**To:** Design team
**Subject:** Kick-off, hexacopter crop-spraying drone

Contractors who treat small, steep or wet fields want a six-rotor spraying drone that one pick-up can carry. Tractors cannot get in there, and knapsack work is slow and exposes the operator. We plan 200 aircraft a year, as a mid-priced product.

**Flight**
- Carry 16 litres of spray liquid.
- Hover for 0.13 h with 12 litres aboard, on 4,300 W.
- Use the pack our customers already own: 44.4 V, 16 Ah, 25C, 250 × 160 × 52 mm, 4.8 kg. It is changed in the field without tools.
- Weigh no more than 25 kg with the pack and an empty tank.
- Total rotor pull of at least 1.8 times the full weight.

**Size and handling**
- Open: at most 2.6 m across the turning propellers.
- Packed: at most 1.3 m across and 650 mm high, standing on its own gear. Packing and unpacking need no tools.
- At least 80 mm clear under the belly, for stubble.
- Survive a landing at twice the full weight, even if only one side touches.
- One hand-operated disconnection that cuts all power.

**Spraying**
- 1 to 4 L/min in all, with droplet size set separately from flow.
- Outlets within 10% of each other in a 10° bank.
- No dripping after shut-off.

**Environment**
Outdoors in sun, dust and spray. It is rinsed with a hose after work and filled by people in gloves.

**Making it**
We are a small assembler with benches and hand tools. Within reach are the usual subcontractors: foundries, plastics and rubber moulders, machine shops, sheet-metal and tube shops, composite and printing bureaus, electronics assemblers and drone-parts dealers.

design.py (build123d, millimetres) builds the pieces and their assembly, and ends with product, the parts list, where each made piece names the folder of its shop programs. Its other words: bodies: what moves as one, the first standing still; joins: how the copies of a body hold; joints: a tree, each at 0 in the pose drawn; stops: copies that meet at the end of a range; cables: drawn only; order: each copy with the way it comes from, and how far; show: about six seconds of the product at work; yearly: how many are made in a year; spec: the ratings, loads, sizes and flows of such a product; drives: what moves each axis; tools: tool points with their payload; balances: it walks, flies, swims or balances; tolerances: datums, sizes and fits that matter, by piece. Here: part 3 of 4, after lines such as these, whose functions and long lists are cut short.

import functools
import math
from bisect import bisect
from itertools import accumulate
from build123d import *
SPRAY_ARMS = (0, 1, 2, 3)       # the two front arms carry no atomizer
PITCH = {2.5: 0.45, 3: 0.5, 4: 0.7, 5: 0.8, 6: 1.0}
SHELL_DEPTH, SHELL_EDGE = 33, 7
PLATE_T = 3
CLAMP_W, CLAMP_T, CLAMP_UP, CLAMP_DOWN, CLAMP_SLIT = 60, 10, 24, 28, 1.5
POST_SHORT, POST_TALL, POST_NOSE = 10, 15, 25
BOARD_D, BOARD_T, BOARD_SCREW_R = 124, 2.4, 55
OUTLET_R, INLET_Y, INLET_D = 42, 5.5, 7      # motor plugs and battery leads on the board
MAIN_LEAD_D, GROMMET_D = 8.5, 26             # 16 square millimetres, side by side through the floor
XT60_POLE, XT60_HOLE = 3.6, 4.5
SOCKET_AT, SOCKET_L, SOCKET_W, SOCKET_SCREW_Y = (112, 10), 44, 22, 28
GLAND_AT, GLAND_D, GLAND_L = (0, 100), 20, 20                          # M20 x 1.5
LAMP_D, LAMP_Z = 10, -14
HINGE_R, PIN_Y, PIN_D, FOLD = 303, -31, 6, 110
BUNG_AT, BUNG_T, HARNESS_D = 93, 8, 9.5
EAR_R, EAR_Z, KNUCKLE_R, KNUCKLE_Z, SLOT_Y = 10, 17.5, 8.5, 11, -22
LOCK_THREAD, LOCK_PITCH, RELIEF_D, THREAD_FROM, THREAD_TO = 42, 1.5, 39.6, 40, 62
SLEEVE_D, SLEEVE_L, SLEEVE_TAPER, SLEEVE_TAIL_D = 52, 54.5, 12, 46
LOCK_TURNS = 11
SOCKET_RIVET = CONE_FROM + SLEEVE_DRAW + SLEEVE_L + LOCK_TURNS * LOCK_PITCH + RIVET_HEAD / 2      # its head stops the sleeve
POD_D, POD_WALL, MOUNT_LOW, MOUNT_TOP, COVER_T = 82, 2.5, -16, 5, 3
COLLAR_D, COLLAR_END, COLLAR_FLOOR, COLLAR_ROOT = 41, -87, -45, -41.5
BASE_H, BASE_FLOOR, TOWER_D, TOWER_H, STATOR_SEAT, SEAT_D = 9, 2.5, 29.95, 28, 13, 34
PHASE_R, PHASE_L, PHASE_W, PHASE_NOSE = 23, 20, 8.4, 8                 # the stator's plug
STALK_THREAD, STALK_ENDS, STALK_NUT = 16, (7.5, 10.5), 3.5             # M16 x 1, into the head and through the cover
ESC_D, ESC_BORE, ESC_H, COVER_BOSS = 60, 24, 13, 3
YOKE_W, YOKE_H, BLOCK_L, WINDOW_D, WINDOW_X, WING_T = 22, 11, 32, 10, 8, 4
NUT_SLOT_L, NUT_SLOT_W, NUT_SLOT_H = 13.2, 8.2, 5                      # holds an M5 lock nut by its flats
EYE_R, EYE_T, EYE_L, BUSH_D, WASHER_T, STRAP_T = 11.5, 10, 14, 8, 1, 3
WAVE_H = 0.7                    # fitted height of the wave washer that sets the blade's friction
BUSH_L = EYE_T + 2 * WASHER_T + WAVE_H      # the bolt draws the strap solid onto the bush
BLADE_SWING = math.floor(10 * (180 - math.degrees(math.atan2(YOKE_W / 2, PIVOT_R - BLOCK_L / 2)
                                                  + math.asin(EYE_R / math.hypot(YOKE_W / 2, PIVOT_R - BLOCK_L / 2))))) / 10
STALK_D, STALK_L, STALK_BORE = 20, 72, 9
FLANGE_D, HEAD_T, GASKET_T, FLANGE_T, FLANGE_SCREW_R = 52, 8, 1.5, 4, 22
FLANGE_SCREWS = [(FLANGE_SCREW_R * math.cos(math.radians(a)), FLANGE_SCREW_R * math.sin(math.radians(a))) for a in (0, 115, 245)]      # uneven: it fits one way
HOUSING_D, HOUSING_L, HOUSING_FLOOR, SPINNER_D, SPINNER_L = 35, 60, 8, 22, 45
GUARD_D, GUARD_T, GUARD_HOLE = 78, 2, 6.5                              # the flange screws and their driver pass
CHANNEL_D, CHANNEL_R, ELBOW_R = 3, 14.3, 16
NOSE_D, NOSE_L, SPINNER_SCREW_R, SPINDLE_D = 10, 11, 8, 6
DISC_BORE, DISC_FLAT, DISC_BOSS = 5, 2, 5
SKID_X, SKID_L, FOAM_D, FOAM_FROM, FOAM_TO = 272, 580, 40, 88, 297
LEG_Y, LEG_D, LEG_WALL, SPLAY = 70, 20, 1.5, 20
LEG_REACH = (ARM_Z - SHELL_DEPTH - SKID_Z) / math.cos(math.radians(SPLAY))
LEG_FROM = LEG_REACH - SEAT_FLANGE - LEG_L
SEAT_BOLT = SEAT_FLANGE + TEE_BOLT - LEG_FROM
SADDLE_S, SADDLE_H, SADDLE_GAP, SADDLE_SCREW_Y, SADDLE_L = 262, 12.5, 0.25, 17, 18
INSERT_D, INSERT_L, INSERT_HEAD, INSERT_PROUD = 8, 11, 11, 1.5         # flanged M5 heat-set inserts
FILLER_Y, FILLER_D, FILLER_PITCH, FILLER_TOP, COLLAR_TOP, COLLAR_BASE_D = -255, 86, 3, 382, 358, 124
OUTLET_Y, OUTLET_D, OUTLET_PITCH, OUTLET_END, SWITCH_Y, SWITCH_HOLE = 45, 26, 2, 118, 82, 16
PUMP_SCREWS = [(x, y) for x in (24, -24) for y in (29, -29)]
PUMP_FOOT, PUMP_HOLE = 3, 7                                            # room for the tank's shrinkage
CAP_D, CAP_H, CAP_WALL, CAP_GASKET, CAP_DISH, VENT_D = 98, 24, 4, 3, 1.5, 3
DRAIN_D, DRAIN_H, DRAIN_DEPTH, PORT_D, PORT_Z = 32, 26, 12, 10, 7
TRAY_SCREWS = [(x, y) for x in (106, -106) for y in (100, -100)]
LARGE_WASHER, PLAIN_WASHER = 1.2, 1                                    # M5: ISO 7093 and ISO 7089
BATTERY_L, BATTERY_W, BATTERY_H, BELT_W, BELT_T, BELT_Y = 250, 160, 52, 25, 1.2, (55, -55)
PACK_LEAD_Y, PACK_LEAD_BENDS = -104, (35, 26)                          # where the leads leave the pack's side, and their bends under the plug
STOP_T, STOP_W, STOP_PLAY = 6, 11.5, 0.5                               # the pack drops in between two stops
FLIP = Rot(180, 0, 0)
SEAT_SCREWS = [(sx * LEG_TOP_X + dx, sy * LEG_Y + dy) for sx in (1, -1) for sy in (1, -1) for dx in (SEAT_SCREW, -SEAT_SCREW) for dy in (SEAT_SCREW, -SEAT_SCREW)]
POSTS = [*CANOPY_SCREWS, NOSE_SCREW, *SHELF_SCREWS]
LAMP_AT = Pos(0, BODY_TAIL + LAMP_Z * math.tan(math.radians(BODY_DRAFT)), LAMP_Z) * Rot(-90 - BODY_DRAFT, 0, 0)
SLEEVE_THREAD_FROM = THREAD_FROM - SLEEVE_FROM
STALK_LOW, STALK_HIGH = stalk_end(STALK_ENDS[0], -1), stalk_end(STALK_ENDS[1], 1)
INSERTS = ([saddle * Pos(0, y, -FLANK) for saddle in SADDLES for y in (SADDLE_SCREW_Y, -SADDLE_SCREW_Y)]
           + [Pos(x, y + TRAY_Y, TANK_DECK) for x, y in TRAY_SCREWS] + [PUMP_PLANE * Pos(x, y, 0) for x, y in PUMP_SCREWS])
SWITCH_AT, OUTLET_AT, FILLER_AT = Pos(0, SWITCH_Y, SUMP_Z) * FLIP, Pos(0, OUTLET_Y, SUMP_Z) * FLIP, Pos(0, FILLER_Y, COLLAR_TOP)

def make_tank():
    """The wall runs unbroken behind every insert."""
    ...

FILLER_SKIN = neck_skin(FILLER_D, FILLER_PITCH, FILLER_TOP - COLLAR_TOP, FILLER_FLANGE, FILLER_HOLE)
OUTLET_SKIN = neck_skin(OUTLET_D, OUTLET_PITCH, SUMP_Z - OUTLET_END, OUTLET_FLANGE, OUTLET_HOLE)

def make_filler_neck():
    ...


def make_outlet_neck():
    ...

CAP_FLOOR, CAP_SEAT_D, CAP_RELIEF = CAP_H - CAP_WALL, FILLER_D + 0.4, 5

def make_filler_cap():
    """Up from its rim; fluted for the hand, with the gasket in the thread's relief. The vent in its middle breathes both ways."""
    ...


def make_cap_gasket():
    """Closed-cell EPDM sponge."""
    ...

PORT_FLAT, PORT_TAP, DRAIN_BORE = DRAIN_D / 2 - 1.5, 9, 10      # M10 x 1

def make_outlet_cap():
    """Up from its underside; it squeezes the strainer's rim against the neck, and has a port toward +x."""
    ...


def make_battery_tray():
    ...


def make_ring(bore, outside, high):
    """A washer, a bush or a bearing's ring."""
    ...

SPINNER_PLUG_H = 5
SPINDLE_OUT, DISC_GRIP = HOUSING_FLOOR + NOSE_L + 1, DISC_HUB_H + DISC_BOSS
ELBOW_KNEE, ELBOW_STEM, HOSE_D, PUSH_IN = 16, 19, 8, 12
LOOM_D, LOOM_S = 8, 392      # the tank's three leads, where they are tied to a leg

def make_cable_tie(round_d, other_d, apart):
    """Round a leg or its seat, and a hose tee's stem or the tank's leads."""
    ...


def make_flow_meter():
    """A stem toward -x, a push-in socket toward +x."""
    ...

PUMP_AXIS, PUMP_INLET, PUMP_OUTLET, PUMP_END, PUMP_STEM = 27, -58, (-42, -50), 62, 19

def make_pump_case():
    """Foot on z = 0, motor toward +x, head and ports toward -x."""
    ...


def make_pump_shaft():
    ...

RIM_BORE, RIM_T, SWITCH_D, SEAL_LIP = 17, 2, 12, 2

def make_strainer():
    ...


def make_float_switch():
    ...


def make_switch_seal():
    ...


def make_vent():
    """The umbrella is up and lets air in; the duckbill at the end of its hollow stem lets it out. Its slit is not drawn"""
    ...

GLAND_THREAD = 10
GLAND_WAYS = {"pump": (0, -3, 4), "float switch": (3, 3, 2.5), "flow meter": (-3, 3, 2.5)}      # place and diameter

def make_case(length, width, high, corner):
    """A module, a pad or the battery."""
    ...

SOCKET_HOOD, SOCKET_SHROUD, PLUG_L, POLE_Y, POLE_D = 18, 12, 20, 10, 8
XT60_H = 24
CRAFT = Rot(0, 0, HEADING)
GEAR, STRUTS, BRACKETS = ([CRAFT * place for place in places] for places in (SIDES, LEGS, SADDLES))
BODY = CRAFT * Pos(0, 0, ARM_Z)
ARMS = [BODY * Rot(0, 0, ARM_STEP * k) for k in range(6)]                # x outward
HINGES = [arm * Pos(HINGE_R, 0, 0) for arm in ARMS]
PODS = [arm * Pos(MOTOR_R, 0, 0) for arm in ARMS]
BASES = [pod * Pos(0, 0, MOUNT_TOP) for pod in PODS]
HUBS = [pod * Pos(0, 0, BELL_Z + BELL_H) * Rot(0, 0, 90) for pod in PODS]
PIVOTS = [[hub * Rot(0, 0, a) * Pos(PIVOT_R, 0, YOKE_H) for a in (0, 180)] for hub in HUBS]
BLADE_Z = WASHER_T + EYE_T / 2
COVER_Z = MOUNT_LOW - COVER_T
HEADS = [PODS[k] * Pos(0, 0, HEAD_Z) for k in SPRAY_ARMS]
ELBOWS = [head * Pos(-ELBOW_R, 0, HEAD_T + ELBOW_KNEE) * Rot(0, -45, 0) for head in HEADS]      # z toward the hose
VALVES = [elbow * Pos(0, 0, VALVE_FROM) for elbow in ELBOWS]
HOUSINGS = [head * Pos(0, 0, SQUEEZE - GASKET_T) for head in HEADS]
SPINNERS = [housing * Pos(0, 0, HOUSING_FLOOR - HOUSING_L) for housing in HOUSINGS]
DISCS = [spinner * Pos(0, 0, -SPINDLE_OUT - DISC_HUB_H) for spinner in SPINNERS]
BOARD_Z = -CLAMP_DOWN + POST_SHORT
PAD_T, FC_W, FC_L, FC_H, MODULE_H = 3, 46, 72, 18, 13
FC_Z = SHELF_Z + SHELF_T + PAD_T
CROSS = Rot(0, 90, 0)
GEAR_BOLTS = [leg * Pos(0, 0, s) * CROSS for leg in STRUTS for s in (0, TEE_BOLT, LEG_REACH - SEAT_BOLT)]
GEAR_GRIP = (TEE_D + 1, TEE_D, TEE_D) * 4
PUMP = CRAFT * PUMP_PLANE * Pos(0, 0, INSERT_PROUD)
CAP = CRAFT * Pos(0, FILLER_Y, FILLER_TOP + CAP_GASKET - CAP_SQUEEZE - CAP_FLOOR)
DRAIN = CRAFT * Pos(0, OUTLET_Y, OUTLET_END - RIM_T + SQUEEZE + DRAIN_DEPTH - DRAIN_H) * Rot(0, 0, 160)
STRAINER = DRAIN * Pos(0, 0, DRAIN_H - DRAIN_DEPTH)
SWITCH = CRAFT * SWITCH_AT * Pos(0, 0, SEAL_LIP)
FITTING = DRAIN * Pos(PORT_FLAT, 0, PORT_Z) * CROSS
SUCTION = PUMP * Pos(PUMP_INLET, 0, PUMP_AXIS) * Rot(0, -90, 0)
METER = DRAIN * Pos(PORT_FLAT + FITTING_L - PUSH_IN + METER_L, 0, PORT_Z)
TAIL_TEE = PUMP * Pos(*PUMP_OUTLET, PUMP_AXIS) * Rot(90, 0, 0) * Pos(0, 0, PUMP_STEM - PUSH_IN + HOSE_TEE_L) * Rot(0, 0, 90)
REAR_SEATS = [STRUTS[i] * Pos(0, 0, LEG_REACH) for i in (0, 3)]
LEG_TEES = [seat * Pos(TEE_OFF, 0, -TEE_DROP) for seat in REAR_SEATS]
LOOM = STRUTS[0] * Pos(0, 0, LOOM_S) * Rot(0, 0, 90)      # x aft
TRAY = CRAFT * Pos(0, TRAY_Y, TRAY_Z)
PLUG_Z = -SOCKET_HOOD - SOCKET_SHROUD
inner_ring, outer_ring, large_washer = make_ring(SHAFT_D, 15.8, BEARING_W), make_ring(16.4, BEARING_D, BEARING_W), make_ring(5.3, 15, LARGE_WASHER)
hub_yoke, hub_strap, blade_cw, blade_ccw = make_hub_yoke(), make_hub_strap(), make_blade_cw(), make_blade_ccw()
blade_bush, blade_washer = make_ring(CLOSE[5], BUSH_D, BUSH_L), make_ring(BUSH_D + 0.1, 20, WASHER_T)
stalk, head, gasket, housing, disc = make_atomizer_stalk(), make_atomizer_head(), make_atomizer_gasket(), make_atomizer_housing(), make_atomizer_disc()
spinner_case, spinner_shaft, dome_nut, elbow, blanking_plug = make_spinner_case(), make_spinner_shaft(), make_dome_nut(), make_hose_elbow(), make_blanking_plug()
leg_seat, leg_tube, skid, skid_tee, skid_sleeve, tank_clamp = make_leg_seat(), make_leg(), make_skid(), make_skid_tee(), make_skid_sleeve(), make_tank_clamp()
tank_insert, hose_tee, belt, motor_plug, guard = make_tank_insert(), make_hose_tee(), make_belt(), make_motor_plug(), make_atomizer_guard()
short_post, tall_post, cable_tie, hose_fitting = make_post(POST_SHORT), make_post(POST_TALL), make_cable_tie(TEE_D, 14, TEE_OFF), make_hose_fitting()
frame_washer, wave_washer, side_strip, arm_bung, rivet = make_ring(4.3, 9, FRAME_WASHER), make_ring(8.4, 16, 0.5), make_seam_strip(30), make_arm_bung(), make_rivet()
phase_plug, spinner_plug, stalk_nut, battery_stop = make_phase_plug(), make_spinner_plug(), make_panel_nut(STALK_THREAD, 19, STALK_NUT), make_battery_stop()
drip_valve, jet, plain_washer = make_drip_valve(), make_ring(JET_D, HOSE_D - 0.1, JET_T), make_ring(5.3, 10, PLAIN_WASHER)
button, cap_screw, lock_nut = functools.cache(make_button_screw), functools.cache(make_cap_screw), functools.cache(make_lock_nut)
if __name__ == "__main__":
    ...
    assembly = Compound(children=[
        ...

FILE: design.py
        *[hub * Pos(0, 0, YOKE_H + BUSH_L) * hub_strap for hub in HUBS],  # Hub strap
        *[pivot * blade_bush for pair in PIVOTS for pivot in pair],  # Blade bush
        *[pivot * Pos(0, 0, z) * blade_washer for pair in PIVOTS for pivot in pair for z in (0, WASHER_T + EYE_T)],  # Blade washer
        *[pivot * Pos(0, 0, BUSH_L - WAVE_H) * wave_washer for pair in PIVOTS for pivot in pair],  # Wave washer
        *[pivot * Pos(0, 0, BUSH_L + STRAP_T) * button(5, 30) for pair in PIVOTS for pivot in pair],  # Blade bolt
        *[pivot * Pos(0, 0, NUT_SLOT_H - YOKE_H) * FLIP * lock_nut(5) for pair in PIVOTS for pivot in pair],  # Blade nut
        *[pivot * Pos(0, 0, BLADE_Z) * blade_cw for pair in PIVOTS[0::2] for pivot in pair],  # Propeller blade CW
        *[pivot * Pos(0, 0, BLADE_Z) * blade_ccw for pair in PIVOTS[1::2] for pivot in pair],  # Propeller blade CCW

        *[place * Pos(0, 0, HEAD_T + STALK_L / 2) * stalk for place in HEADS],  # Atomizer stalk
        *[place * head for place in HEADS],  # Atomizer head
        *[place * Pos(-ELBOW_R, 0, HEAD_T) * elbow for place in HEADS],  # Hose elbow
        *[place * Pos(0, 0, ELBOW_STEM) * jet for place in ELBOWS],  # Metering jet
        *[place * drip_valve for place in VALVES],  # Anti-drip valve
        *[place * gasket for place in HOUSINGS],  # Atomizer gasket
        *[place * housing for place in HOUSINGS],  # Atomizer housing
        *[place * Pos(x, y, -FLANGE_T) * FLIP * cap_screw(3, 12) for place in HOUSINGS for x, y in FLANGE_SCREWS],  # Flange screw, thread lock
        *[place * Pos(0, 0, -HOUSING_L - GUARD_T) * guard for place in HOUSINGS],  # Atomizer guard
        *[place * spinner_case for place in SPINNERS],  # Atomizer motor
        *[place * spinner_shaft for place in SPINNERS],  # Atomizer motor shaft
        *[place * Pos(0, 0, SPINNER_L) * spinner_plug for place in SPINNERS],  # Atomizer plug
        *[place * Pos(0, y, -HOUSING_FLOOR - GUARD_T) * FLIP * cap_screw(2.5, 14) for place in SPINNERS for y in (SPINNER_SCREW_R, -SPINNER_SCREW_R)],  # Atomizer motor screw, thread lock
        *[place * disc for place in DISCS],  # Atomizer disc
        *[place * Pos(0, 0, -DISC_BOSS) * FLIP * dome_nut for place in DISCS],  # Disc nut, thread lock

        *[leg * Pos(0, 0, LEG_REACH) * leg_seat for leg in STRUTS],  # Leg seat
        *[BODY * Pos(x, y, -CLAMP_DOWN) * button(4, 12) for x, y in SEAT_SCREWS],  # Seat screw, nylon patch
        *[leg * Pos(0, 0, LEG_FROM) * Rot(0, -90, 0) * leg_tube for leg in STRUTS],  # Leg
        *[leg * skid_tee for leg in STRUTS],  # Skid tee
        *[side * CROSS * Rot(0, 0, 90) * Pos(-SKID_L / 2, 0, 0) * skid for side in GEAR],  # Skid
        *[side * Rot(a, 0, 0) * Pos(0, 0, FOAM_FROM) * skid_sleeve for side in GEAR for a in (90, -90)],  # Skid sleeve
        *[place * Pos(0, 0, grip / 2) * button(3, 35) for place, grip in zip(GEAR_BOLTS, GEAR_GRIP)],  # Gear bolt
        *[place * FLIP * Pos(0, 0, grip / 2) * lock_nut(3) for place, grip in zip(GEAR_BOLTS, GEAR_GRIP)],  # Gear nut
        *[saddle * turn * Pos(0, 0, SADDLE_GAP) * tank_clamp for saddle in BRACKETS for turn in (FLIP, Pos())],  # Tank clamp
        *[saddle * Pos(0, y, SADDLE_GAP + SADDLE_H) * button(5, 35) for saddle in BRACKETS for y in (SADDLE_SCREW_Y, -SADDLE_SCREW_Y)],  # Tank screw, thread lock

        CRAFT * make_tank(),  # Tank-1
        *[CRAFT * place * tank_insert for place in INSERTS],  # Tank insert
        CRAFT * FILLER_AT * make_filler_neck(),  # Filler neck-1
        CRAFT * OUTLET_AT * make_outlet_neck(),  # Outlet neck-1
        CAP * make_filler_cap(),  # Filler cap-1
        CAP * Pos(0, 0, CAP_FLOOR - CAP_GASKET) * make_cap_gasket(),  # Cap gasket-1
        CAP * Pos(0, 0, CAP_FLOOR) * FLIP * make_vent(),  # Vent valve-1
        STRAINER * make_strainer(),  # Strainer-1
        STRAINER * make_ring(RIM_BORE, OUTLET_D - 0.2, RIM_T),  # Strainer rim-1
        DRAIN * make_outlet_cap(),  # Outlet cap-1
        *[place * hose_fitting for place in (FITTING, SUCTION)],  # Hose fitting
        CRAFT * SWITCH_AT * make_switch_seal(),  # Switch seal-1
        SWITCH * make_float_switch(),  # Float switch-1
        METER * make_flow_meter(),  # Flow meter-1
        PUMP * make_pump_case(),  # Pump-1
        PUMP * Pos(PUMP_END, 0, PUMP_AXIS) * CROSS * make_pump_shaft(),  # Pump shaft-1
        *[PUMP * Pos(x, y, PUMP_FOOT) * plain_washer for x, y in PUMP_SCREWS],  # Pump washer
        *[PUMP * Pos(x, y, PUMP_FOOT + PLAIN_WASHER) * button(5, 12) for x, y in PUMP_SCREWS],  # Pump screw, thread lock
        *[place * hose_tee for place in (TAIL_TEE, *LEG_TEES)],  # Hose tee
        *[seat * Pos(0, 0, -SEAT_BOLT - 5) * cable_tie for seat in REAR_SEATS],  # Cable tie
        LOOM * make_cable_tie(LEG_D, LOOM_D, (LEG_D + LOOM_D) / 2),  # Lead tie-1
        TRAY * make_battery_tray(),  # Battery tray-1
        *[TRAY * Pos(0, 0, PLATE_T) * Rot(0, 0, a) * battery_stop for a in (0, 180)],  # Battery stop
        *[TRAY * Pos(x, y, PLATE_T + STOP_T) * large_washer for x, y in TRAY_SCREWS],  # Tray washer
        *[TRAY * Pos(x, y, PLATE_T + STOP_T + LARGE_WASHER) * button(5, 20) for x, y in TRAY_SCREWS],  # Tray screw, thread lock
        TRAY * Pos(0, 0, PLATE_T) * make_case(BATTERY_W, BATTERY_L, BATTERY_H, 10),  # Battery-1
        *[TRAY * Pos(0, y, 0) * belt for y in BELT_Y],  # Battery strap
    ])


# ================================================================ product
def at(place, *point):
    """A point given in a place's own frame."""
    return [round(v, 3) for v in (place * Pos(*point)).position]


def way(place, *direction):
    """A direction given in a place's own frame."""
    return [round(v, 5) for v in ((place * Pos(*direction)).position - place.position).normalized()]


def of(name, k, each=1):
    """The copies of a piece that belong to the k-th arm, leg or pivot."""
    return [f"{name}-{k * each + i + 1}" for i in range(each)]


def one(name, k):
    return f"{name}-{k + 1}"


def blades(k):
    return of("Propeller blade CCW" if k % 2 else "Propeller blade CW", k // 2, 2)


def made(name, material, finish, **more):
    return {name: {"folder": name.lower().replace("propeller ", "").replace(" ", "_"), "material": material, "finish": finish, **more}}


def bought(name, what, finish=None, material=None, grams=None, **more):
    given = {"bought": what, "finish": finish, "material": material, "grams": grams, **more}
    return {name: {key: value for key, value in given.items() if value is not None}}


def thread(male, d, start, end, pitch=None):
    return {"male": male, "d": d, "pitch": pitch or PITCH[d], "from": list(start), "to": list(end)}


ALUMINIUM, ANODISED, BLACK, NYLON = "aluminium 6061-T6", "black anodised", "#1c1c1e plastic", "PA6-GF30"
LAMINATE = "phenolic laminate"
STAINLESS, GREY, WHITE = "stainless steel 304", "#5e6164 plastic", "white plastic"

MOTOR = "frameless brushless outrunner motor 7315, 36 slots 42 poles, 100 rpm/V, 44.4 V 60 A, sensorless"
SPINNER = "sealed brushless motor 2245 with driver, 48 V 30 W"
STRAINER_UNIT = "thimble strainer 50 mesh with moulded-on EPDM rim 26 mm"
PUMP_UNIT = "diaphragm pump with brushless motor and driver, 48 V 60 W, 5 L/min"

pieces = {
    **made("Bottom plate", LAMINATE, BLACK), **made("Top plate", LAMINATE, BLACK), **made("Controller plate", LAMINATE, BLACK),
    **made("Battery tray", LAMINATE, BLACK), **made("Battery stop", LAMINATE, BLACK), **made("Lower shell", "ASA", GREY), **made("Canopy", "ASA", GREY),
    **made("Arm clamp", ALUMINIUM, ANODISED), **made("Arm seal", "rubber EPDM", "black rubber"), **made("Arm bung", "foam", "black rubber"),
    **made("Distribution board", "FR4", "green"),
    **made("Root tube", ALUMINIUM, ANODISED), **made("Arm tube", ALUMINIUM, ANODISED), **made("Hinge root", ALUMINIUM, ANODISED),
    **made("Hinge arm", ALUMINIUM, ANODISED, threads=[thread(True, LOCK_THREAD, (THREAD_FROM, 0, 0), (THREAD_TO, 0, 0), LOCK_PITCH)]),
    **made("Lock sleeve", ALUMINIUM, ANODISED, threads=[thread(False, LOCK_THREAD, (SLEEVE_THREAD_FROM, 0, 0), (SLEEVE_L, 0, 0), LOCK_PITCH)]),
    **made("Motor mount", ALUMINIUM, ANODISED), **made("Pod cover", ALUMINIUM, ANODISED),
    **made("Motor base", ALUMINIUM, ANODISED), **made("Rotor bell", ALUMINIUM, ANODISED), **made("Motor shaft", "stainless steel 303", "stainless steel"),
    **made("Hub yoke", ALUMINIUM, ANODISED), **made("Hub strap", ALUMINIUM, ANODISED),
    **made("Propeller blade CW", NYLON, "#303134 plastic"), **made("Propeller blade CCW", NYLON, "#303134 plastic"),
    **made("Atomizer stalk", ALUMINIUM, ANODISED, threads=[thread(True, STALK_THREAD, (0, 0, end[3][1]), (0, 0, end[-1][1]), 1) for end in (STALK_LOW, STALK_HIGH)]),
    **made("Atomizer head", ALUMINIUM, ANODISED, threads=[thread(False, STALK_THREAD, (0, 0, 0), (0, 0, HEAD_T), 1)]),
    **made("Atomizer gasket", "rubber EPDM", "black rubber"), **made("Atomizer housing", "acetal (POM)", BLACK),
    **made("Atomizer guard", ALUMINIUM, ANODISED), **made("Atomizer disc", NYLON, "#d6d6d2 plastic"),
    **made("Leg seat", ALUMINIUM, ANODISED), **made("Leg", ALUMINIUM, ANODISED), **made("Skid", ALUMINIUM, ANODISED),
    **made("Skid tee", NYLON, BLACK), **made("Skid sleeve", "foam", "#2a2a2a rubber"), **made("Tank clamp", NYLON, BLACK),
    **made("Tank", "HDPE", WHITE),
    **made("Filler neck", "HDPE", WHITE, threads=[thread(True, FILLER_D, (0, 0, FILLER_SKIN[2][1]), (0, 0, FILLER_SKIN[0][1]), FILLER_PITCH)]),
    **made("Outlet neck", "HDPE", WHITE, threads=[thread(True, OUTLET_D, (0, 0, OUTLET_SKIN[2][1]), (0, 0, OUTLET_SKIN[0][1]), OUTLET_PITCH)]),
    **made("Filler cap", "acetal (POM)", BLACK, threads=[thread(False, FILLER_D, (0, 0, 0), (0, 0, CAP_FLOOR - CAP_RELIEF), FILLER_PITCH)]),
    **made("Cap gasket", "foam", "black rubber"),
    **made("Outlet cap", "acetal (POM)", BLACK, threads=[thread(False, OUTLET_D, (0, 0, DRAIN_H - DRAIN_DEPTH + 3), (0, 0, DRAIN_H), OUTLET_PITCH)]),

    **bought("Motor stator", MOTOR, "copper", "steel", 300), **bought("Motor rotor", MOTOR, "black paint", "steel", 140),
    **bought("Bearing outer ring", "BEARING 6901"), **bought("Bearing inner ring", "BEARING 6901"),      # sealed, 2RS; balls and seals not drawn
    **bought("Bearing spacer", "ground spacer sleeve 12.1 x 15 x 16", "stainless steel", STAINLESS, 8),
    **bought("Preload spring", "wave spring for 24 mm bearings, free 2 mm, 50 N at 0.8 mm", "stainless steel", "stainless spring steel 301", 0.3),      # drawn flat
    **bought("Phase plug", "keyed three-pole plug 60 A", BLACK, "plastic", 6),
    **bought("Atomizer plug", "keyed sealed three-pole plug 60 V 2 A", BLACK, "plastic", 1),
    **bought("Speed controller", "potted brushless speed controller 12S 44.4 V 80 A, with phase socket and auxiliary outlet", BLACK, "plastic", 75),
    **bought("Atomizer motor", SPINNER, "stainless steel", STAINLESS, 70,
             threads=[thread(False, 2.5, (0, y, 0), (0, y, 6)) for y in (SPINNER_SCREW_R, -SPINNER_SCREW_R)]),
    **bought("Atomizer motor shaft", SPINNER, "stainless steel", STAINLESS, 18,
             threads=[thread(True, 4, (0, 0, 0.8 - SPINDLE_OUT - DISC_GRIP), (0, 0, -4.3 - SPINDLE_OUT - DISC_GRIP))]),
    **bought("Pump", PUMP_UNIT, BLACK, "plastic", 340, threads=[thread(False, PORT_D, (PUMP_INLET, 0, PUMP_AXIS), (PUMP_INLET + PORT_TAP, 0, PUMP_AXIS), 1)]),
    **bought("Pump shaft", PUMP_UNIT, "stainless steel", STAINLESS, 28),
    **bought("Battery", "lithium polymer battery pack 12S 44.4 V 16 Ah 25C with protection board and thermistor", "#2b2e32 plastic", "plastic", 4800),
    **bought("Battery strap", "hook-and-loop strap 25 x 550", "black fabric", "fabric", 14),
    **bought("Battery socket", "QS12 anti-spark panel socket with shrouded pins, 250 A, 500 A for 10 s", "#8e1c1c plastic", "plastic", 58,
             threads=[thread(False, 3, (0, y, 0), (0, y, -5)) for y in (SOCKET_SCREW_Y, -SOCKET_SCREW_Y)]),
    **bought("Battery plug", "QS12 anti-spark cable plug with recessed contacts, 250 A, 500 A for 10 s", "#b02020 plastic", "plastic", 46),
    **bought("Arm fuse", "surface-mount fuse 80 A, 75 V DC, breaks 1500 A", WHITE, "plastic", 3),
    **bought("Motor plug", "XT60 connector pair 60 A", "yellow plastic", "plastic", 7),      # one half is on the board, one on the arm's leads; drawn as one
    **bought("Flight controller", "flight controller with gyroscopes, accelerometers and barometer, 5 V 3 W", BLACK, "plastic", 87),
    **bought("Power module", "power module 60 V to 5 V 3 A and 12 V 1 A, with voltage sensing", BLACK, "plastic", 41),
    **bought("Radio receiver", "radio receiver 2.4 GHz 5 V", "dark grey plastic", "plastic", 17),
    **bought("Satellite receiver", "GNSS receiver with compass 5 V", "white plastic", "plastic", 45),
    **bought("CAN hub", "CAN hub 12 V", BLACK, "plastic", 28),
    **bought("Damping pad", "double-sided adhesive foam pad 3 mm", "dark grey rubber", "foam", 2),
    **bought("Status lamp", "panel LED lamp M10 x 1, 5 V", "clear", "plastic", 4, threads=[thread(True, LAMP_D, (0, 0, -1), (0, 0, -12), 1)]),
    **bought("Lamp nut", "panel nut M10 x 1", BLACK, "plastic", 0.3, threads=[thread(False, LAMP_D, (0, 0, 0), (0, 0, -3), 1)]),
    **bought("Flow meter", "inline turbine flow meter 8 mm 5 V", BLACK, "plastic", 35),
    **bought("Float switch", "float switch, push-in stem 12 mm", "white plastic", "plastic", 11),
    **bought("Switch seal", "EPDM top-hat tank grommet 16 x 12", "black rubber", "rubber EPDM", 1.5),
    **bought("Strainer", STRAINER_UNIT, "stainless steel", STAINLESS, 5), **bought("Strainer rim", STRAINER_UNIT, "black rubber", "rubber EPDM", 1),
    **bought("Vent valve", "EPDM umbrella and duckbill valve 12 mm, two-way, opens at 0.03 bar", "black rubber", "rubber EPDM", 0.2),
    **bought("Cable gland", "cable gland M20 x 1.5 with split insert for three cables", BLACK, "PA6", 9,
             threads=[thread(True, GLAND_D, (0, 0, 0), (0, 0, GLAND_THREAD), 1.5)]),
    **bought("Gland nut", "gland lock nut M20 x 1.5", BLACK, "PA6", 1.2, threads=[thread(False, GLAND_D, (0, 0, 0), (0, 0, -5), 1.5)]),
    **bought("Floor grommet", "EPDM cable grommet 26 mm for two leads of 8.5 mm", "black rubber", "rubber EPDM", 4),
    **{name: {"bought": f"self-adhesive EPDM sponge T-strip 10 x 4, {length} long", "finish": "#3a3c3e rubber", "material": "foam", "grams": 0.6}
       for name, length in (("Side strip", 120), ("Nose strip", 125), ("Tail strip", 122))},
    **bought("Cable tie", "cable tie 3.6 x 140, weatherproof", BLACK, "PA6", 0.7, flexible=True),
    **bought("Lead tie", "cable tie 3.6 x 140, weatherproof", BLACK, "PA6", 0.7, flexible=True),
    **bought("Hose tee", "push-in tee 8 mm", "#23336e plastic", "plastic", 12),
    **bought("Hose elbow", "swivel hose elbow 45 degrees M6, 8 mm stem", BLACK, "plastic", 6, threads=[thread(True, 6, (0, 0, 0), (0, 0, -6))]),
    **bought("Anti-drip valve", "push-in anti-drip check valve 8 mm, opens at 0.5 bar", BLACK, "plastic", 6),
    **bought("Metering jet", "orifice plate 1.2 mm for 8 mm fittings", "stainless steel", STAINLESS, 0.4),
    **bought("Stalk nut, thread lock", "panel nut M16 x 1", "stainless steel", STAINLESS, 3, threads=[thread(False, STALK_THREAD, (0, 0, 0), (0, 0, -STALK_NUT), 1)]),
    **bought("Hose fitting", "push-in fitting M10 x 1, 8 mm", "white plastic", "plastic", 6, threads=[thread(True, PORT_D, (0, 0, 0), (0, 0, -7), 1)]),
    **bought("Blanking plug", "blanking plug M16 x 1", BLACK, "plastic", 2, threads=[thread(True, STALK_THREAD, (0, 0, 0), (0, 0, -STALK_ENDS[1]), 1)]),
    **bought("Tank insert", "flanged heat-set insert M5 x 11, knurled 8.4, for an 8 mm hole", "stainless steel", STAINLESS, 3.5,
             threads=[thread(False, 5, (0, 0, INSERT_PROUD), (0, 0, -INSERT_L))]),
    **{name: {"bought": "closed-end blind rivet 4 x 9.5, stainless", "finish": "blackened steel", "material": STAINLESS, "grams": 1, "set": True} for name in ("Tube rivet", "Collar rivet")},
    **bought("Hinge pin", "shoulder screw ISO 7379 6 x 35 M5", "stainless steel", STAINLESS, 11, threads=[thread(True, 5, (0, 0, -2 * EAR_Z), (0, 0, -2 * EAR_Z - 9.5))]),
    **bought("Blade bush", "blade pivot sleeve 8 x 5.2 x 12.7", "stainless steel", STAINLESS, 2.9),
    **bought("Blade washer", "PTFE washer 8.1 x 20 x 1", BLACK, "PTFE", 0.6),
    **bought("Thrust washer", "large washer 5.3 x 15 x 1.2", "stainless steel", STAINLESS, 1.5),
    **bought("Tray washer", "large washer 5.3 x 15 x 1.2", "stainless steel", STAINLESS, 1.5),
    **{name: {"bought": f"hexagon standoff M3 x {high}, female both ends", "finish": ANODISED, "material": "aluminium", "grams": high / 20,
              "threads": [thread(False, 3, (0, 0, 0), (0, 0, high))]}
       for name, high in (("Canopy post", POST_TALL), ("Nose post", POST_NOSE), ("Controller post", POST_SHORT), ("Board post", POST_SHORT))},
    # Screws through the shells have a dry patch, since liquid thread lock cracks ASA.
    **{name: {"bought": f"{standard} stainless"} for name, standard in {
        "Frame bolt": "ISO4762 M4x70", "Frame washer": "ISO7089 M4", "Frame nut": "ISO10511 M4", "Index screw, nylon patch": "ISO7380 M4x14",
        "Canopy screw, nylon patch": "ISO7380 M3x8", "Post screw, thread lock": "ISO7380 M3x8",
        "Controller plate screw, thread lock": "ISO7380 M3x6", "Shell screw, nylon patch": "ISO7380 M3x10", "Board screw, thread lock": "ISO7380 M3x6", "Socket screw, nylon patch": "ISO7380 M3x10",
        "Hinge nut": "ISO7040 M5", "Blade bolt": "ISO7380 M5x30", "Blade nut": "ISO7040 M5", "Wave washer": "DIN137 M8",
        "Collar screw, thread lock": "ISO4762 M3x14", "Pod screw, thread lock": "ISO7380 M4x30", "Shaft screw, thread lock": "ISO7380 M5x10", "Hub screw, thread lock": "ISO4762 M3x12",
        "Flange screw, thread lock": "ISO4762 M3x12", "Atomizer motor screw, thread lock": "ISO4762 M2.5x14", "Disc nut, thread lock": "DIN1587 M4",
        "Seat screw, nylon patch": "ISO7380 M4x12", "Gear bolt": "ISO7380 M3x35", "Gear nut": "ISO10511 M3", "Tank screw, thread lock": "ISO7380 M5x35",
        "Pump screw, thread lock": "ISO7380 M5x12", "Pump washer": "ISO7089 M5", "Tray screw, thread lock": "ISO7380 M5x20"}.items()},
}

# ---------------------------------------------------------------- what moves
ABOVE, BELOW, AFT = [0, 0, 1], [0, 0, -1], way(CRAFT, 0, 1, 0)
UNLOCKED = 360 * LOCK_TURNS
STOWED = {f"blade {k + 1}{side}": angle for k in range(6) for side, angle in (("a", 86), ("b", -86))}
RELEASED = {f"lock {k + 1}": UNLOCKED for k in range(6)}
bodies, joints, stops, joins, drives = {"frame": ["Bottom plate-1"]}, [], [], [], []
for k in range(6):
    n, arm = k + 1, ARMS[k]
    bodies[f"arm {n}"] = [*[one(name, k) for name in ("Hinge arm", "Arm tube", "Motor mount", "Pod cover", "Speed controller", "Motor base", "Phase plug", "Motor stator")],
                          *[one(name, k) for name in ("Collar rivet", "Stalk nut, thread lock", "Preload spring")],
                          *of("Tube rivet", k, 4)[2:], *of("Collar screw, thread lock", k, 2), *of("Pod screw, thread lock", k, 4), *of("Bearing outer ring", k, 2)]
    bodies[f"sleeve {n}"] = of("Lock sleeve", k)
    bodies[f"rotor {n}"] = [*[one(name, k) for name in ("Rotor bell", "Motor rotor", "Motor shaft", "Bearing spacer", "Thrust washer", "Shaft screw, thread lock", "Hub yoke", "Hub strap")],
                            *of("Bearing inner ring", k, 2), *of("Hub screw, thread lock", k, 4), *of("Blade bush", k, 2), *of("Blade washer", k, 4),
                            *of("Wave washer", k, 2), *of("Blade bolt", k, 2), *of("Blade nut", k, 2)]
    # The arms fold together: each can go a little further than the one that it folds toward.
    # Open, the sleeve locks an arm; folded, it swings freely, and the user straps the six together for transport.
    ahead = {f"fold {(k - i) % 6 + 1}": share * FOLD for i, share in ((5, 0.2), (4, 0.4), (3, 0.6), (2, 0.8), (1, 1))}
    joints += [
        {"name": f"fold {n}", "type": "hinge", "on": "frame", "moves": f"arm {n}", "at": at(HINGES[k], 0, PIN_Y, 0), "axis": BELOW, "range": [0, FOLD],
         "after": {**STOWED, **RELEASED, **ahead}},
        {"name": f"lock {n}", "type": "screw", "on": f"arm {n}", "moves": f"sleeve {n}", "at": at(HINGES[k], THREAD_FROM, 0, 0), "axis": way(arm, 1, 0, 0),
         "pitch": LOCK_PITCH, "range": [0, UNLOCKED]},
        {"name": f"rotor {n}", "type": "hinge", "on": f"arm {n}", "moves": f"rotor {n}", "at": at(BASES[k], 0, 0, TOWER_H / 2), "axis": ABOVE if k % 2 else BELOW}]
    stops += [{"joint": f"fold {n}", "at": angle, "between": [one("Hinge arm", k), one("Hinge root", k)]} for angle in (0, FOLD)]
    stops += [{"joint": f"lock {n}", "at": 0, "between": [one("Lock sleeve", k), one("Hinge arm", k)]},
              {"joint": f"lock {n}", "at": UNLOCKED, "between": [one("Lock sleeve", k), one("Tube rivet", 4 * k + 2)]}]
    drives.append({"joint": f"rotor {n}", "by": [one("Motor stator", k), one("Motor rotor", k)], "rated": 3.0, "peak": 5.7, "speed": 4400 * 6})      # unloaded; 4100 rpm and 125 N with the propeller
    for i, side in enumerate("ab"):
        name = f"blade {n}{side}"
        bodies[name] = [blades(k)[i]]
        joints.append({"name": name, "type": "hinge", "on": f"rotor {n}", "moves": name, "at": at(PIVOTS[k][i], 0, 0, BLADE_Z), "axis": ABOVE,
                       "range": [-BLADE_SWING, BLADE_SWING], "holds_by": [one("Blade washer", 4 * k + 2 * i + 1), blades(k)[i]]})
        stops += [{"joint": name, "at": angle, "between": [blades(k)[i], one("Hub yoke", k)]} for angle in (-BLADE_SWING, BLADE_SWING)]
    joins += [[one("Arm clamp", k), one("Root tube", k), "clamp"], [one("Arm bung", k), one("Root tube", k), "press"],
              [one("Root tube", k), one("Hinge root", k), "glue"], [one("Arm tube", k), one("Hinge arm", k), "glue"],      # epoxy, on bare metal
              *[[rivet, one(name, k), "stake"] for rivet, name in zip(of("Tube rivet", k, 4), ("Hinge root", "Hinge root", "Arm tube", "Arm tube"))],
              [one("Motor mount", k), one("Arm tube", k), "clamp"], [one("Collar rivet", k), one("Arm tube", k), "stake"],
              [one("Motor stator", k), one("Motor base", k), "glue"], [one("Phase plug", k), one("Motor base", k), "glue"],
              [one("Motor rotor", k), one("Rotor bell", k), "glue"], [one("Motor shaft", k), one("Rotor bell", k), "press"],
              [one("Bearing outer ring", 2 * k), one("Motor base", k), "press"], [one("Arm seal", k), one("Root tube", k), "press"],
              [one("Speed controller", k), one("Pod cover", k), "glue"], [one("Motor plug", k), "Distribution board-1", "solder"],
              [one("Arm fuse", k), "Distribution board-1", "solder"]]
    if k not in SPRAY_ARMS:
        bodies[f"arm {n}"] += of("Blanking plug", k - len(SPRAY_ARMS))
        continue
    bodies[f"arm {n}"] += [*[one(name, k) for name in ("Atomizer stalk", "Atomizer head", "Hose elbow", "Atomizer gasket", "Atomizer housing", "Atomizer guard", "Atomizer motor")],
                           *[one(name, k) for name in ("Metering jet", "Anti-drip valve", "Atomizer plug")],
                           *of("Flange screw, thread lock", k, 3), *of("Atomizer motor screw, thread lock", k, 2)]
    joins += [[one("Anti-drip valve", k), one("Hose elbow", k), "press"], [one("Atomizer plug", k), one("Atomizer motor", k), "press"]]      # both let go by hand
    bodies[f"disc {n}"] = [one(name, k) for name in ("Atomizer motor shaft", "Atomizer disc", "Disc nut, thread lock")]
    joints.append({"name": f"atomizer {n}", "type": "hinge", "on": f"arm {n}", "moves": f"disc {n}", "at": at(SPINNERS[k], 0, 0, 0), "axis": BELOW})
    drives.append({"joint": f"atomizer {n}", "by": [one("Atomizer motor", k), one("Atomizer motor shaft", k)], "rated": 0.028, "peak": 0.06, "speed": 10000 * 6})
STRIPS = [*of("Side strip", 0, 4), "Nose strip-1", "Tail strip-1"]
bodies["pump shaft"] = ["Pump shaft-1"]
bodies["filler cap"] = ["Filler cap-1", "Cap gasket-1", "Vent valve-1"]
joints += [{"name": "pump", "type": "hinge", "on": "frame", "moves": "pump shaft", "at": at(PUMP, PUMP_END / 2, 0, PUMP_AXIS), "axis": way(PUMP, 1, 0, 0)},
           {"name": "filler cap", "type": "screw", "on": "frame", "moves": "filler cap", "at": at(CAP, 0, 0, 0), "axis": ABOVE, "pitch": FILLER_PITCH,
            "range": [0, 2400], "comes_out": True}]
drives.append({"joint": "pump", "by": ["Pump-1", "Pump shaft-1"], "rated": 0.15, "peak": 0.3, "speed": 3000 * 6})
joins += [*[["Tank-1", insert, "press"] for insert in of("Tank insert", 0, len(INSERTS))],      # hot
          *[[one("Tank clamp", i), one("Leg", i // 2), "press"] for i in range(8)],      # by its peg
          *[[strip, "Lower shell-1", "glue"] for strip in STRIPS], ["Floor grommet-1", "Bottom plate-1", "press"], ["Lead tie-1", "Leg-1", "tie"],
          *[[one("Skid sleeve", i), one("Skid", i // 2), "press"] for i in range(4)],
          *[[f"{name}-1", "Top plate-1", "glue"] for name in ("Power module", "Radio receiver", "Satellite receiver", "CAN hub")],      # adhesive tape
          ["Damping pad-1", "Controller plate-1", "glue"], ["Flight controller-1", "Damping pad-1", "glue"],      # the pad sticks on both sides
          ["Battery plug-1", "Battery socket-1", "press"],      # its sprung contacts hold it, and a hand pulls it
          ["Switch seal-1", "Tank-1", "press"], ["Float switch-1", "Switch seal-1", "press"], ["Vent valve-1", "Filler cap-1", "press"], ["Cap gasket-1", "Filler cap-1", "press"],
          ["Filler neck-1", "Tank-1", "weld"], ["Outlet neck-1", "Tank-1", "weld"],
          ["Flow meter-1", "Hose fitting-1", "press"], ["Hose tee-1", "Pump-1", "press"],      # push-in collets with O-rings, which let go
          *[[one("Cable tie", i), other, "tie"] for i, leg in enumerate((0, 3)) for other in (one("Leg seat", leg), one("Hose tee", i + 1))],
          *[[strap, "Battery-1", "tie"] for strap in of("Battery strap", 0, 2)]]


# ---------------------------------------------------------------- order of assembly
def put(copies, side=None, travel=30):
    step = {"put": [copies] if isinstance(copies, str) else list(copies)}
    return {**step, "from": side, "travel": travel} if side else step


def group(name, *steps):
    return {"group": name, "steps": list(steps)}


# Each arm's leads are threaded in before its pod goes on; leads and hoses have no steps of their own
order = [
    put("Bottom plate-1"), put("Lower shell-1", BELOW, 40), put(of("Leg seat", 0, 4), BELOW), put(of("Seat screw, nylon patch", 0, 16), ABOVE),
    put("Battery socket-1", BELOW), put(of("Socket screw, nylon patch", 0, 2), ABOVE), put("Cable gland-1", BELOW), put("Gland nut-1", ABOVE), put("Floor grommet-1", BELOW),
    put("Status lamp-1", way(BODY * LAMP_AT, 0, 0, 1)), put("Lamp nut-1", way(BODY * LAMP_AT, 0, 0, -1), 15),
    put(of("Board post", 0, 4), ABOVE), put(of("Shell screw, nylon patch", 0, 4), BELOW),
    group("board", put("Distribution board-1"), put(of("Arm fuse", 0, 6), ABOVE), put(of("Motor plug", 0, 6), ABOVE)), put("@board", ABOVE, 40), put(of("Board screw, thread lock", 0, 4), ABOVE),
    put(of("Arm clamp", 0, 6), ABOVE, 60), put(of("Arm seal", 0, 6), ABOVE, 40),
    group("deck", put("Top plate-1"), put([*of("Canopy post", 0, 4), "Nose post-1", *of("Controller post", 0, 4)], ABOVE), put(of("Post screw, thread lock", 0, len(POSTS)), BELOW)),
    put("@deck", ABOVE), put(of("Frame washer", 0, 24), ABOVE), put(of("Frame bolt", 0, 24), ABOVE, 75)]
for k in range(6):
    n, out, back, left, right = k + 1, *(way(ARMS[k], *v) for v in ((1, 0, 0), (-1, 0, 0), (0, 1, 0), (0, -1, 0)))
    rivets, lower, upper = of("Tube rivet", k, 4), *([one("Bearing outer ring", 2 * k + i), one("Bearing inner ring", 2 * k + i)] for i in (0, 1))
    if k in SPRAY_ARMS:
        slant = way(ELBOWS[k], 0, 0, 1)
        order.append(group(f"stalk {n}", put(one("Atomizer head", k)), put(one("Atomizer stalk", k), ABOVE), put(one("Hose elbow", k), ABOVE),
                           put(one("Metering jet", k), slant, 15), put(one("Anti-drip valve", k), slant, 15)))
    order += [
        group(f"bell {n}", put(one("Rotor bell", k)), put(one("Motor shaft", k), ABOVE, 50), put(one("Motor rotor", k), BELOW, 40), put(upper, BELOW, 40), put(one("Bearing spacer", k), BELOW)),
        group(f"motor {n}", put(one("Motor base", k)), put(lower, BELOW), put(one("Preload spring", k), ABOVE), put([one("Motor stator", k), one("Phase plug", k)], ABOVE, 50),
              put(f"@bell {n}", ABOVE, 40), put(one("Thrust washer", k), BELOW), put(one("Shaft screw, thread lock", k), BELOW)),
        group(f"cover {n}", put(one("Pod cover", k)), put(f"@stalk {n}" if k in SPRAY_ARMS else one("Blanking plug", k - len(SPRAY_ARMS)), BELOW),
              put(one("Stalk nut, thread lock", k), ABOVE), put(one("Speed controller", k), ABOVE)),
        group(f"pod {n}", put(one("Motor mount", k)), put(f"@motor {n}", ABOVE), put(f"@cover {n}", BELOW), put(of("Pod screw, thread lock", k, 4), BELOW, 40)),
        group(f"arm {n}", put(one("Hinge root", k)), put(one("Root tube", k), back, 40), put(rivets[0], right, 15), put(rivets[1], left, 15),
              put(one("Hinge arm", k), out, 50), put(one("Hinge pin", k), ABOVE, 50), put(one("Hinge nut", k), BELOW), put(one("Lock sleeve", k), out, 100),
              put(one("Arm tube", k), out, 70), put(rivets[2], right, 15), put(rivets[3], left, 15),
              put(f"@pod {n}", out, 50), put(one("Collar rivet", k), BELOW, 12), put(of("Collar screw, thread lock", k, 2), ABOVE), put(one("Arm bung", k), back)),
        put(f"@arm {n}", out, 90)]
order += [put(of("Index screw, nylon patch", 0, 6), BELOW, 20), put(of("Frame washer", 1, 24), BELOW, 15), put(of("Frame nut", 0, 24), BELOW, 15)]
for i, side in enumerate(GEAR):
    up, down, out, back, fore, aft = (way(side, *v) for v in ((0, 0, 1), (0, 0, -1), (1, 0, 0), (-1, 0, 0), (0, 1, 0), (0, -1, 0)))
    bolts, nuts = of("Gear bolt", i, 6), of("Gear nut", i, 6)
    order += [
        group(f"gear {i + 1}", put(one("Skid", i)), put(one("Skid tee", 2 * i), fore, 240), put(one("Skid tee", 2 * i + 1), aft, 240), put(of("Leg", i, 2), up, 40),
              put(bolts[:2] + bolts[3:5], out, 40), put(nuts[:2] + nuts[3:5], back), put(one("Skid sleeve", 2 * i), aft, 210), put(one("Skid sleeve", 2 * i + 1), fore, 210)),
        put(f"@gear {i + 1}", down, 40), put(bolts[2::3], out, 40), put(nuts[2::3], back, 15), put(of("Tank clamp", i, 4)[::2], back)]
OUTWARD, PUMP_SIDE = [way(side, 1, 0, 0) for side in GEAR], way(PUMP, 0, 0, 1)
order += [
    group("tank", put("Tank-1"), *[put(of("Tank insert", i, 4), side) for i, side in enumerate((*OUTWARD, ABOVE, PUMP_SIDE))],
          put("Filler neck-1", ABOVE), put("Outlet neck-1", BELOW),
          put("Switch seal-1", BELOW), put("Float switch-1", BELOW, 45), put(["Strainer-1", "Strainer rim-1"], BELOW, 50),
          put("Outlet cap-1", BELOW), put("Hose fitting-1", way(FITTING, 0, 0, 1)),
          put(["Pump-1", "Pump shaft-1"], PUMP_SIDE), put(of("Pump washer", 0, 4), PUMP_SIDE, 60), put(of("Pump screw, thread lock", 0, 4), PUMP_SIDE, 60),
          put("Hose fitting-2", way(SUCTION, 0, 0, 1)),
          put("Battery tray-1", ABOVE), put(of("Battery stop", 0, 2), ABOVE), put(of("Tray washer", 0, 4), ABOVE), put(of("Tray screw, thread lock", 0, 4), ABOVE)),
    put("@tank", BELOW, 380),
    *[step for i, side in enumerate(OUTWARD) for step in (put(of("Tank clamp", i, 4)[1::2], side), put(of("Tank screw, thread lock", i, 4), side, 45))],
    put("Flow meter-1", way(FITTING, 0, 0, 1), 15), put("Hose tee-1", way(TAIL_TEE, 0, 0, 1), 15),
    put(of("Hose tee", 0, 3)[1:], AFT, 50), {"put": [*of("Cable tie", 0, 2), "Lead tie-1"], "in_place": "tied"}]
for k in SPRAY_ARMS:
    order += [
        group(f"atomizer {k + 1}", put(one("Atomizer housing", k)), put([one("Atomizer motor", k), one("Atomizer motor shaft", k)], ABOVE, 90),
              put(one("Atomizer guard", k), BELOW), put(of("Atomizer motor screw, thread lock", k, 2), BELOW),
              put(one("Atomizer gasket", k), ABOVE), put(one("Atomizer plug", k), ABOVE)),      # the plug is drawn out of the stalk on its coiled leads
        put(f"@atomizer {k + 1}", BELOW), put(of("Flange screw, thread lock", k, 3), BELOW, 75),
        put(one("Atomizer disc", k), BELOW), put(one("Disc nut, thread lock", k), BELOW)]
for k in range(6):
    washers = of("Blade washer", k, 4)
    order.append(group(f"propeller {k + 1}", put(one("Hub yoke", k)), put(of("Blade bush", k, 2), ABOVE), put(washers[::2], ABOVE), put(blades(k), ABOVE), put(washers[1::2], ABOVE),
                       put(of("Wave washer", k, 2), ABOVE), put(one("Hub strap", k), ABOVE), put(of("Blade bolt", k, 2), ABOVE, 35), put(of("Blade nut", k, 2), BELOW)))
order += [
    put("Controller plate-1", ABOVE), put(of("Controller plate screw, thread lock", 0, 4), ABOVE), put("Damping pad-1", ABOVE),
    put(["Flight controller-1", "Power module-1", "Radio receiver-1", "Satellite receiver-1", "CAN hub-1"], ABOVE), put(STRIPS, ABOVE),
    put("Canopy-1", ABOVE, 90), put(of("Canopy screw, nylon patch", 0, 5), ABOVE),
    group("cap", put("Filler cap-1"), put("Cap gasket-1", BELOW), put("Vent valve-1", BELOW)), put("@cap", ABOVE),
    {"put": ["Battery-1"], "path": [[0, 0, STOP_T + 1], at(CRAFT, 0, 320, 0)]}, {"put": of("Battery strap", 0, 2), "in_place": "threaded"},
    *[put(f"@propeller {k + 1}", ABOVE) for k in range(6)], put(of("Hub screw, thread lock", 0, 24), ABOVE),
    {"put": ["Battery plug-1"], "path": [[0, 0, -SOCKET_SHROUD - 2], at(CRAFT, 50, -30, 0)]}]      # on its leads it has gone in ahead of the pack, and hangs between the legs


# ---------------------------------------------------------------- cables and hoses
# Rails
#   44.4 V, 110 A in hover with a full tank, 360 A for seconds: battery > QS12 plug (pulling it is the hard stop) > 16 square millimetres, as a pair > distribution board
#   44.4 V, 60 A peak, six times: board, 80 A arm fuse > XT60 > twisted 12 AWG pair in the arm > 80 A speed controller > phase plug > stator
#   44.4 V, 0.7 A, four times: speed controller's auxiliary outlet > three cores coiled in the stalk > plug > atomizer motor with its own driver
#   44.4 V, 1.4 A: board, fuse F1 > three cores through the gland > pump with its own driver
#   5 V, 3 A: board, fuse F2 > power module > flight controller > radio receiver, satellite receiver, and back to the board
#   12 V, 1 A: power module > CAN hub
#   F1 and F2 are 58 V blade fuses that break 1000 A. The motors' common rail has no fuse, which would drop the craft; each arm has its own, and each speed controller limits its own current.
# Signals
#   flight controller > one twisted lead in each arm > speed controller (sensorless: no encoder, no brake) and its atomizer
#   flight controller > six cores > board > pump speed, flow meter, float switch, status lamp
def run(body, place, *stations):
    """Stations (x, y, z, and the heading there) in a place's own frame."""
    return [[body, at(place, *station[:3]), way(place, *station[3:])] for station in stations]


def traced(point, steps):
    """Stations along a curve that is given point by point."""
    return [(*point(s), *(point(s + 0.01) - point(s - 0.01))) for s in steps]


COIL_FROM, COIL_TO, COIL_R, COIL_TURNS, TWIST, STRAND_R = BUNG_AT + BUNG_T, HINGE_R - 18, 13, 2.25, 90, 2.3
LAY_PLUS, LAY_MINUS, LAY_SIGNAL = 25, 155, 270      # where the three leads lie round the harness's middle, at the bung
BRAID_ENDS = (HINGE_R + SOCKET_RIVET, 460)


def harness(x):
    """The middle of an arm's leads: loose turns in the root tube hold 57 mm of slack, of which folding draws out 51."""
    t = min(max((x - COIL_FROM) / (COIL_TO - COIL_FROM), 0), 1)
    return Vector(x, COIL_R * math.sin(math.pi / 2 * min(1, 4 * t, 4 - 4 * t)) ** 2, 0).rotate(Axis.X, 360 * COIL_TURNS * t)


def strand(start):
    """One of the three leads, twisted about the harness's middle."""
    def point(x):
        ahead = harness(x + 0.5) - harness(x - 0.5)
        return harness(x) + (Vector(0, 0, 1).cross(ahead).normalized() * STRAND_R).rotate(Axis((0, 0, 0), ahead), start + 360 * (x - BUNG_AT) / TWIST)
    return traced(point, [BUNG_AT + (COIL_TO - BUNG_AT) * k / 16 for k in range(17)])


def beyond_hinge(start):
    """The same lead in the outer tube, to the end of the braided sleeve."""
    off = Vector(0, STRAND_R, 0).rotate(Axis.X, start + 360 * (COIL_TO - BUNG_AT) / TWIST)
    return [(x, off.Y, off.Z, 1, 0, 0) for x in BRAID_ENDS]


def stalk_coil(start):
    """A core's turns inside the stalk, from the top; they let the atomizer's plug come out by 30 mm."""
    return traced(lambda k: Vector(2.8, 0, COVER_Z - 2 - 4 * k).rotate(Axis.Z, start + 90 * k), range(18))


def cable(d, finish, *runs):
    return {"d": d, "finish": finish, "through": [station for stations in runs for station in stations]}


RED, DARK, LEAD, HOSE = "red rubber", "black rubber", "dark grey rubber", "#e4e6e4 plastic"
OUT, IN, RISE, FALL, FORWARD, REARWARD = (1, 0, 0), (-1, 0, 0), (0, 0, 1), (0, 0, -1), (0, -1, 0), (0, 1, 0)
BOARD_TOP, ESC_WALL, ESC_TOP, FC_MID = BOARD_Z + BOARD_T, -ESC_D / 2, MOUNT_LOW + ESC_H, FC_Z + FC_H / 2
cables = []
for k, arm in enumerate(ARMS):
    outer, side, east = f"arm {k + 1}", -1 if k % 3 == 1 else 1, 1 if k in (0, 1, 5) else -1
    for s, colour, start in ((1, RED, LAY_PLUS), (-1, DARK, LAY_MINUS)):      # twisted all along; drawn so in the root tube only
        cables.append(cable(4, colour, run("frame", arm, (OUTLET_R, s * XT60_POLE, BOARD_TOP + XT60_H, *RISE), (55, s * 2.1, 21, *OUT), *strand(start)),
                            run(outer, arm, *beyond_hinge(start)), run(outer, PODS[k], (COLLAR_FLOOR - 5, s * 2.6, -6, *OUT), (ESC_WALL, s * 2.6, -6, *OUT))))
    cables.append(cable(3, LEAD, run("frame", BODY, (east * FC_W / 2, (8, 22, 22, -8, -22, -22)[k], FC_MID - 2, east, 0, 0)),
                        run("frame", arm, (50, side * 14, 30, *FALL), (74, side * 4, -1, 1, -0.3 * side, -0.2), *strand(LAY_SIGNAL)),
                        run(outer, arm, *beyond_hinge(LAY_SIGNAL)), run(outer, PODS[k], (COLLAR_FLOOR - 5, 0, -10, *OUT), (ESC_WALL, 0, -10, *OUT))))
    cables.append(cable(HARNESS_D, "black fabric", run("frame", arm, *traced(harness, [BUNG_AT + (COIL_TO - BUNG_AT) * i / 16 for i in range(17)])),
                        run(outer, arm, *[(x, 0, 0, *OUT) for x in BRAID_ENDS])))      # a braided sleeve, from the bung to beyond the hinge
    cables += [cable(3, DARK, run(outer, BASES[k], (PHASE_R + 1, y, BASE_FLOOR + 1, *RISE), (PHASE_R + 2, y, STATOR_SEAT - 2.5, 0.3, 0, 1))) for y in (-5.5, 0, 5.5)]
    if k in SPRAY_ARMS:
        cables += [cable(1.6, colour, run(outer, PODS[k], (-ESC_BORE / 2, y, ESC_TOP - 1.6, *OUT), (x, y, COVER_Z + STALK_ENDS[1] - 1, *FALL), *stalk_coil(start)),
                         run(outer, SPINNERS[k] * Rot(0, 0, start + 180), (1.5, 0, SPINNER_L + SPINNER_PLUG_H, *FALL)))
                   for x, y, start, colour in ((-0.5, 1.8, 170, RED), (-2.2, 0, 290, LEAD), (-0.5, -1.8, 50, DARK))]
# The pack's leads, both sleeved, lie along its side: they let the plug be pulled, and follow the pack's nose past the rear legs.
for s, colour, bend in zip((1, -1), (RED, DARK), PACK_LEAD_BENDS):
    (x, y), belly = SOCKET_AT, -SHELL_DEPTH
    plug_back, flank = belly + PLUG_Z - PLUG_L, BATTERY_W / 2
    cables += [cable(MAIN_LEAD_D, DARK, run("frame", BODY, (x, y + s * INLET_Y, plug_back, *FALL), (x, y + s * INLET_Y - bend, plug_back - bend, *FORWARD),
                                            (x, PACK_LEAD_Y + x - flank, plug_back - bend, *FORWARD), (flank, PACK_LEAD_Y, plug_back - bend, *IN))),
               cable(MAIN_LEAD_D, colour, run("frame", BODY, (x - SOCKET_W / 2, y + s * INLET_Y, belly - 12, *IN), (32, s * INLET_Y, belly - 30, *IN),
                                              (0, s * INLET_Y, belly - 2, *RISE), (0, s * INLET_Y, BOARD_Z, *RISE)))]
GLAND = {name: [(GLAND_AT[0] + x, GLAND_AT[1] + y, z, *FALL) for z in (GLAND_THREAD + 2 - SHELL_DEPTH, -SHELL_DEPTH - GLAND_L)] for name, (x, y, _) in GLAND_WAYS.items()}
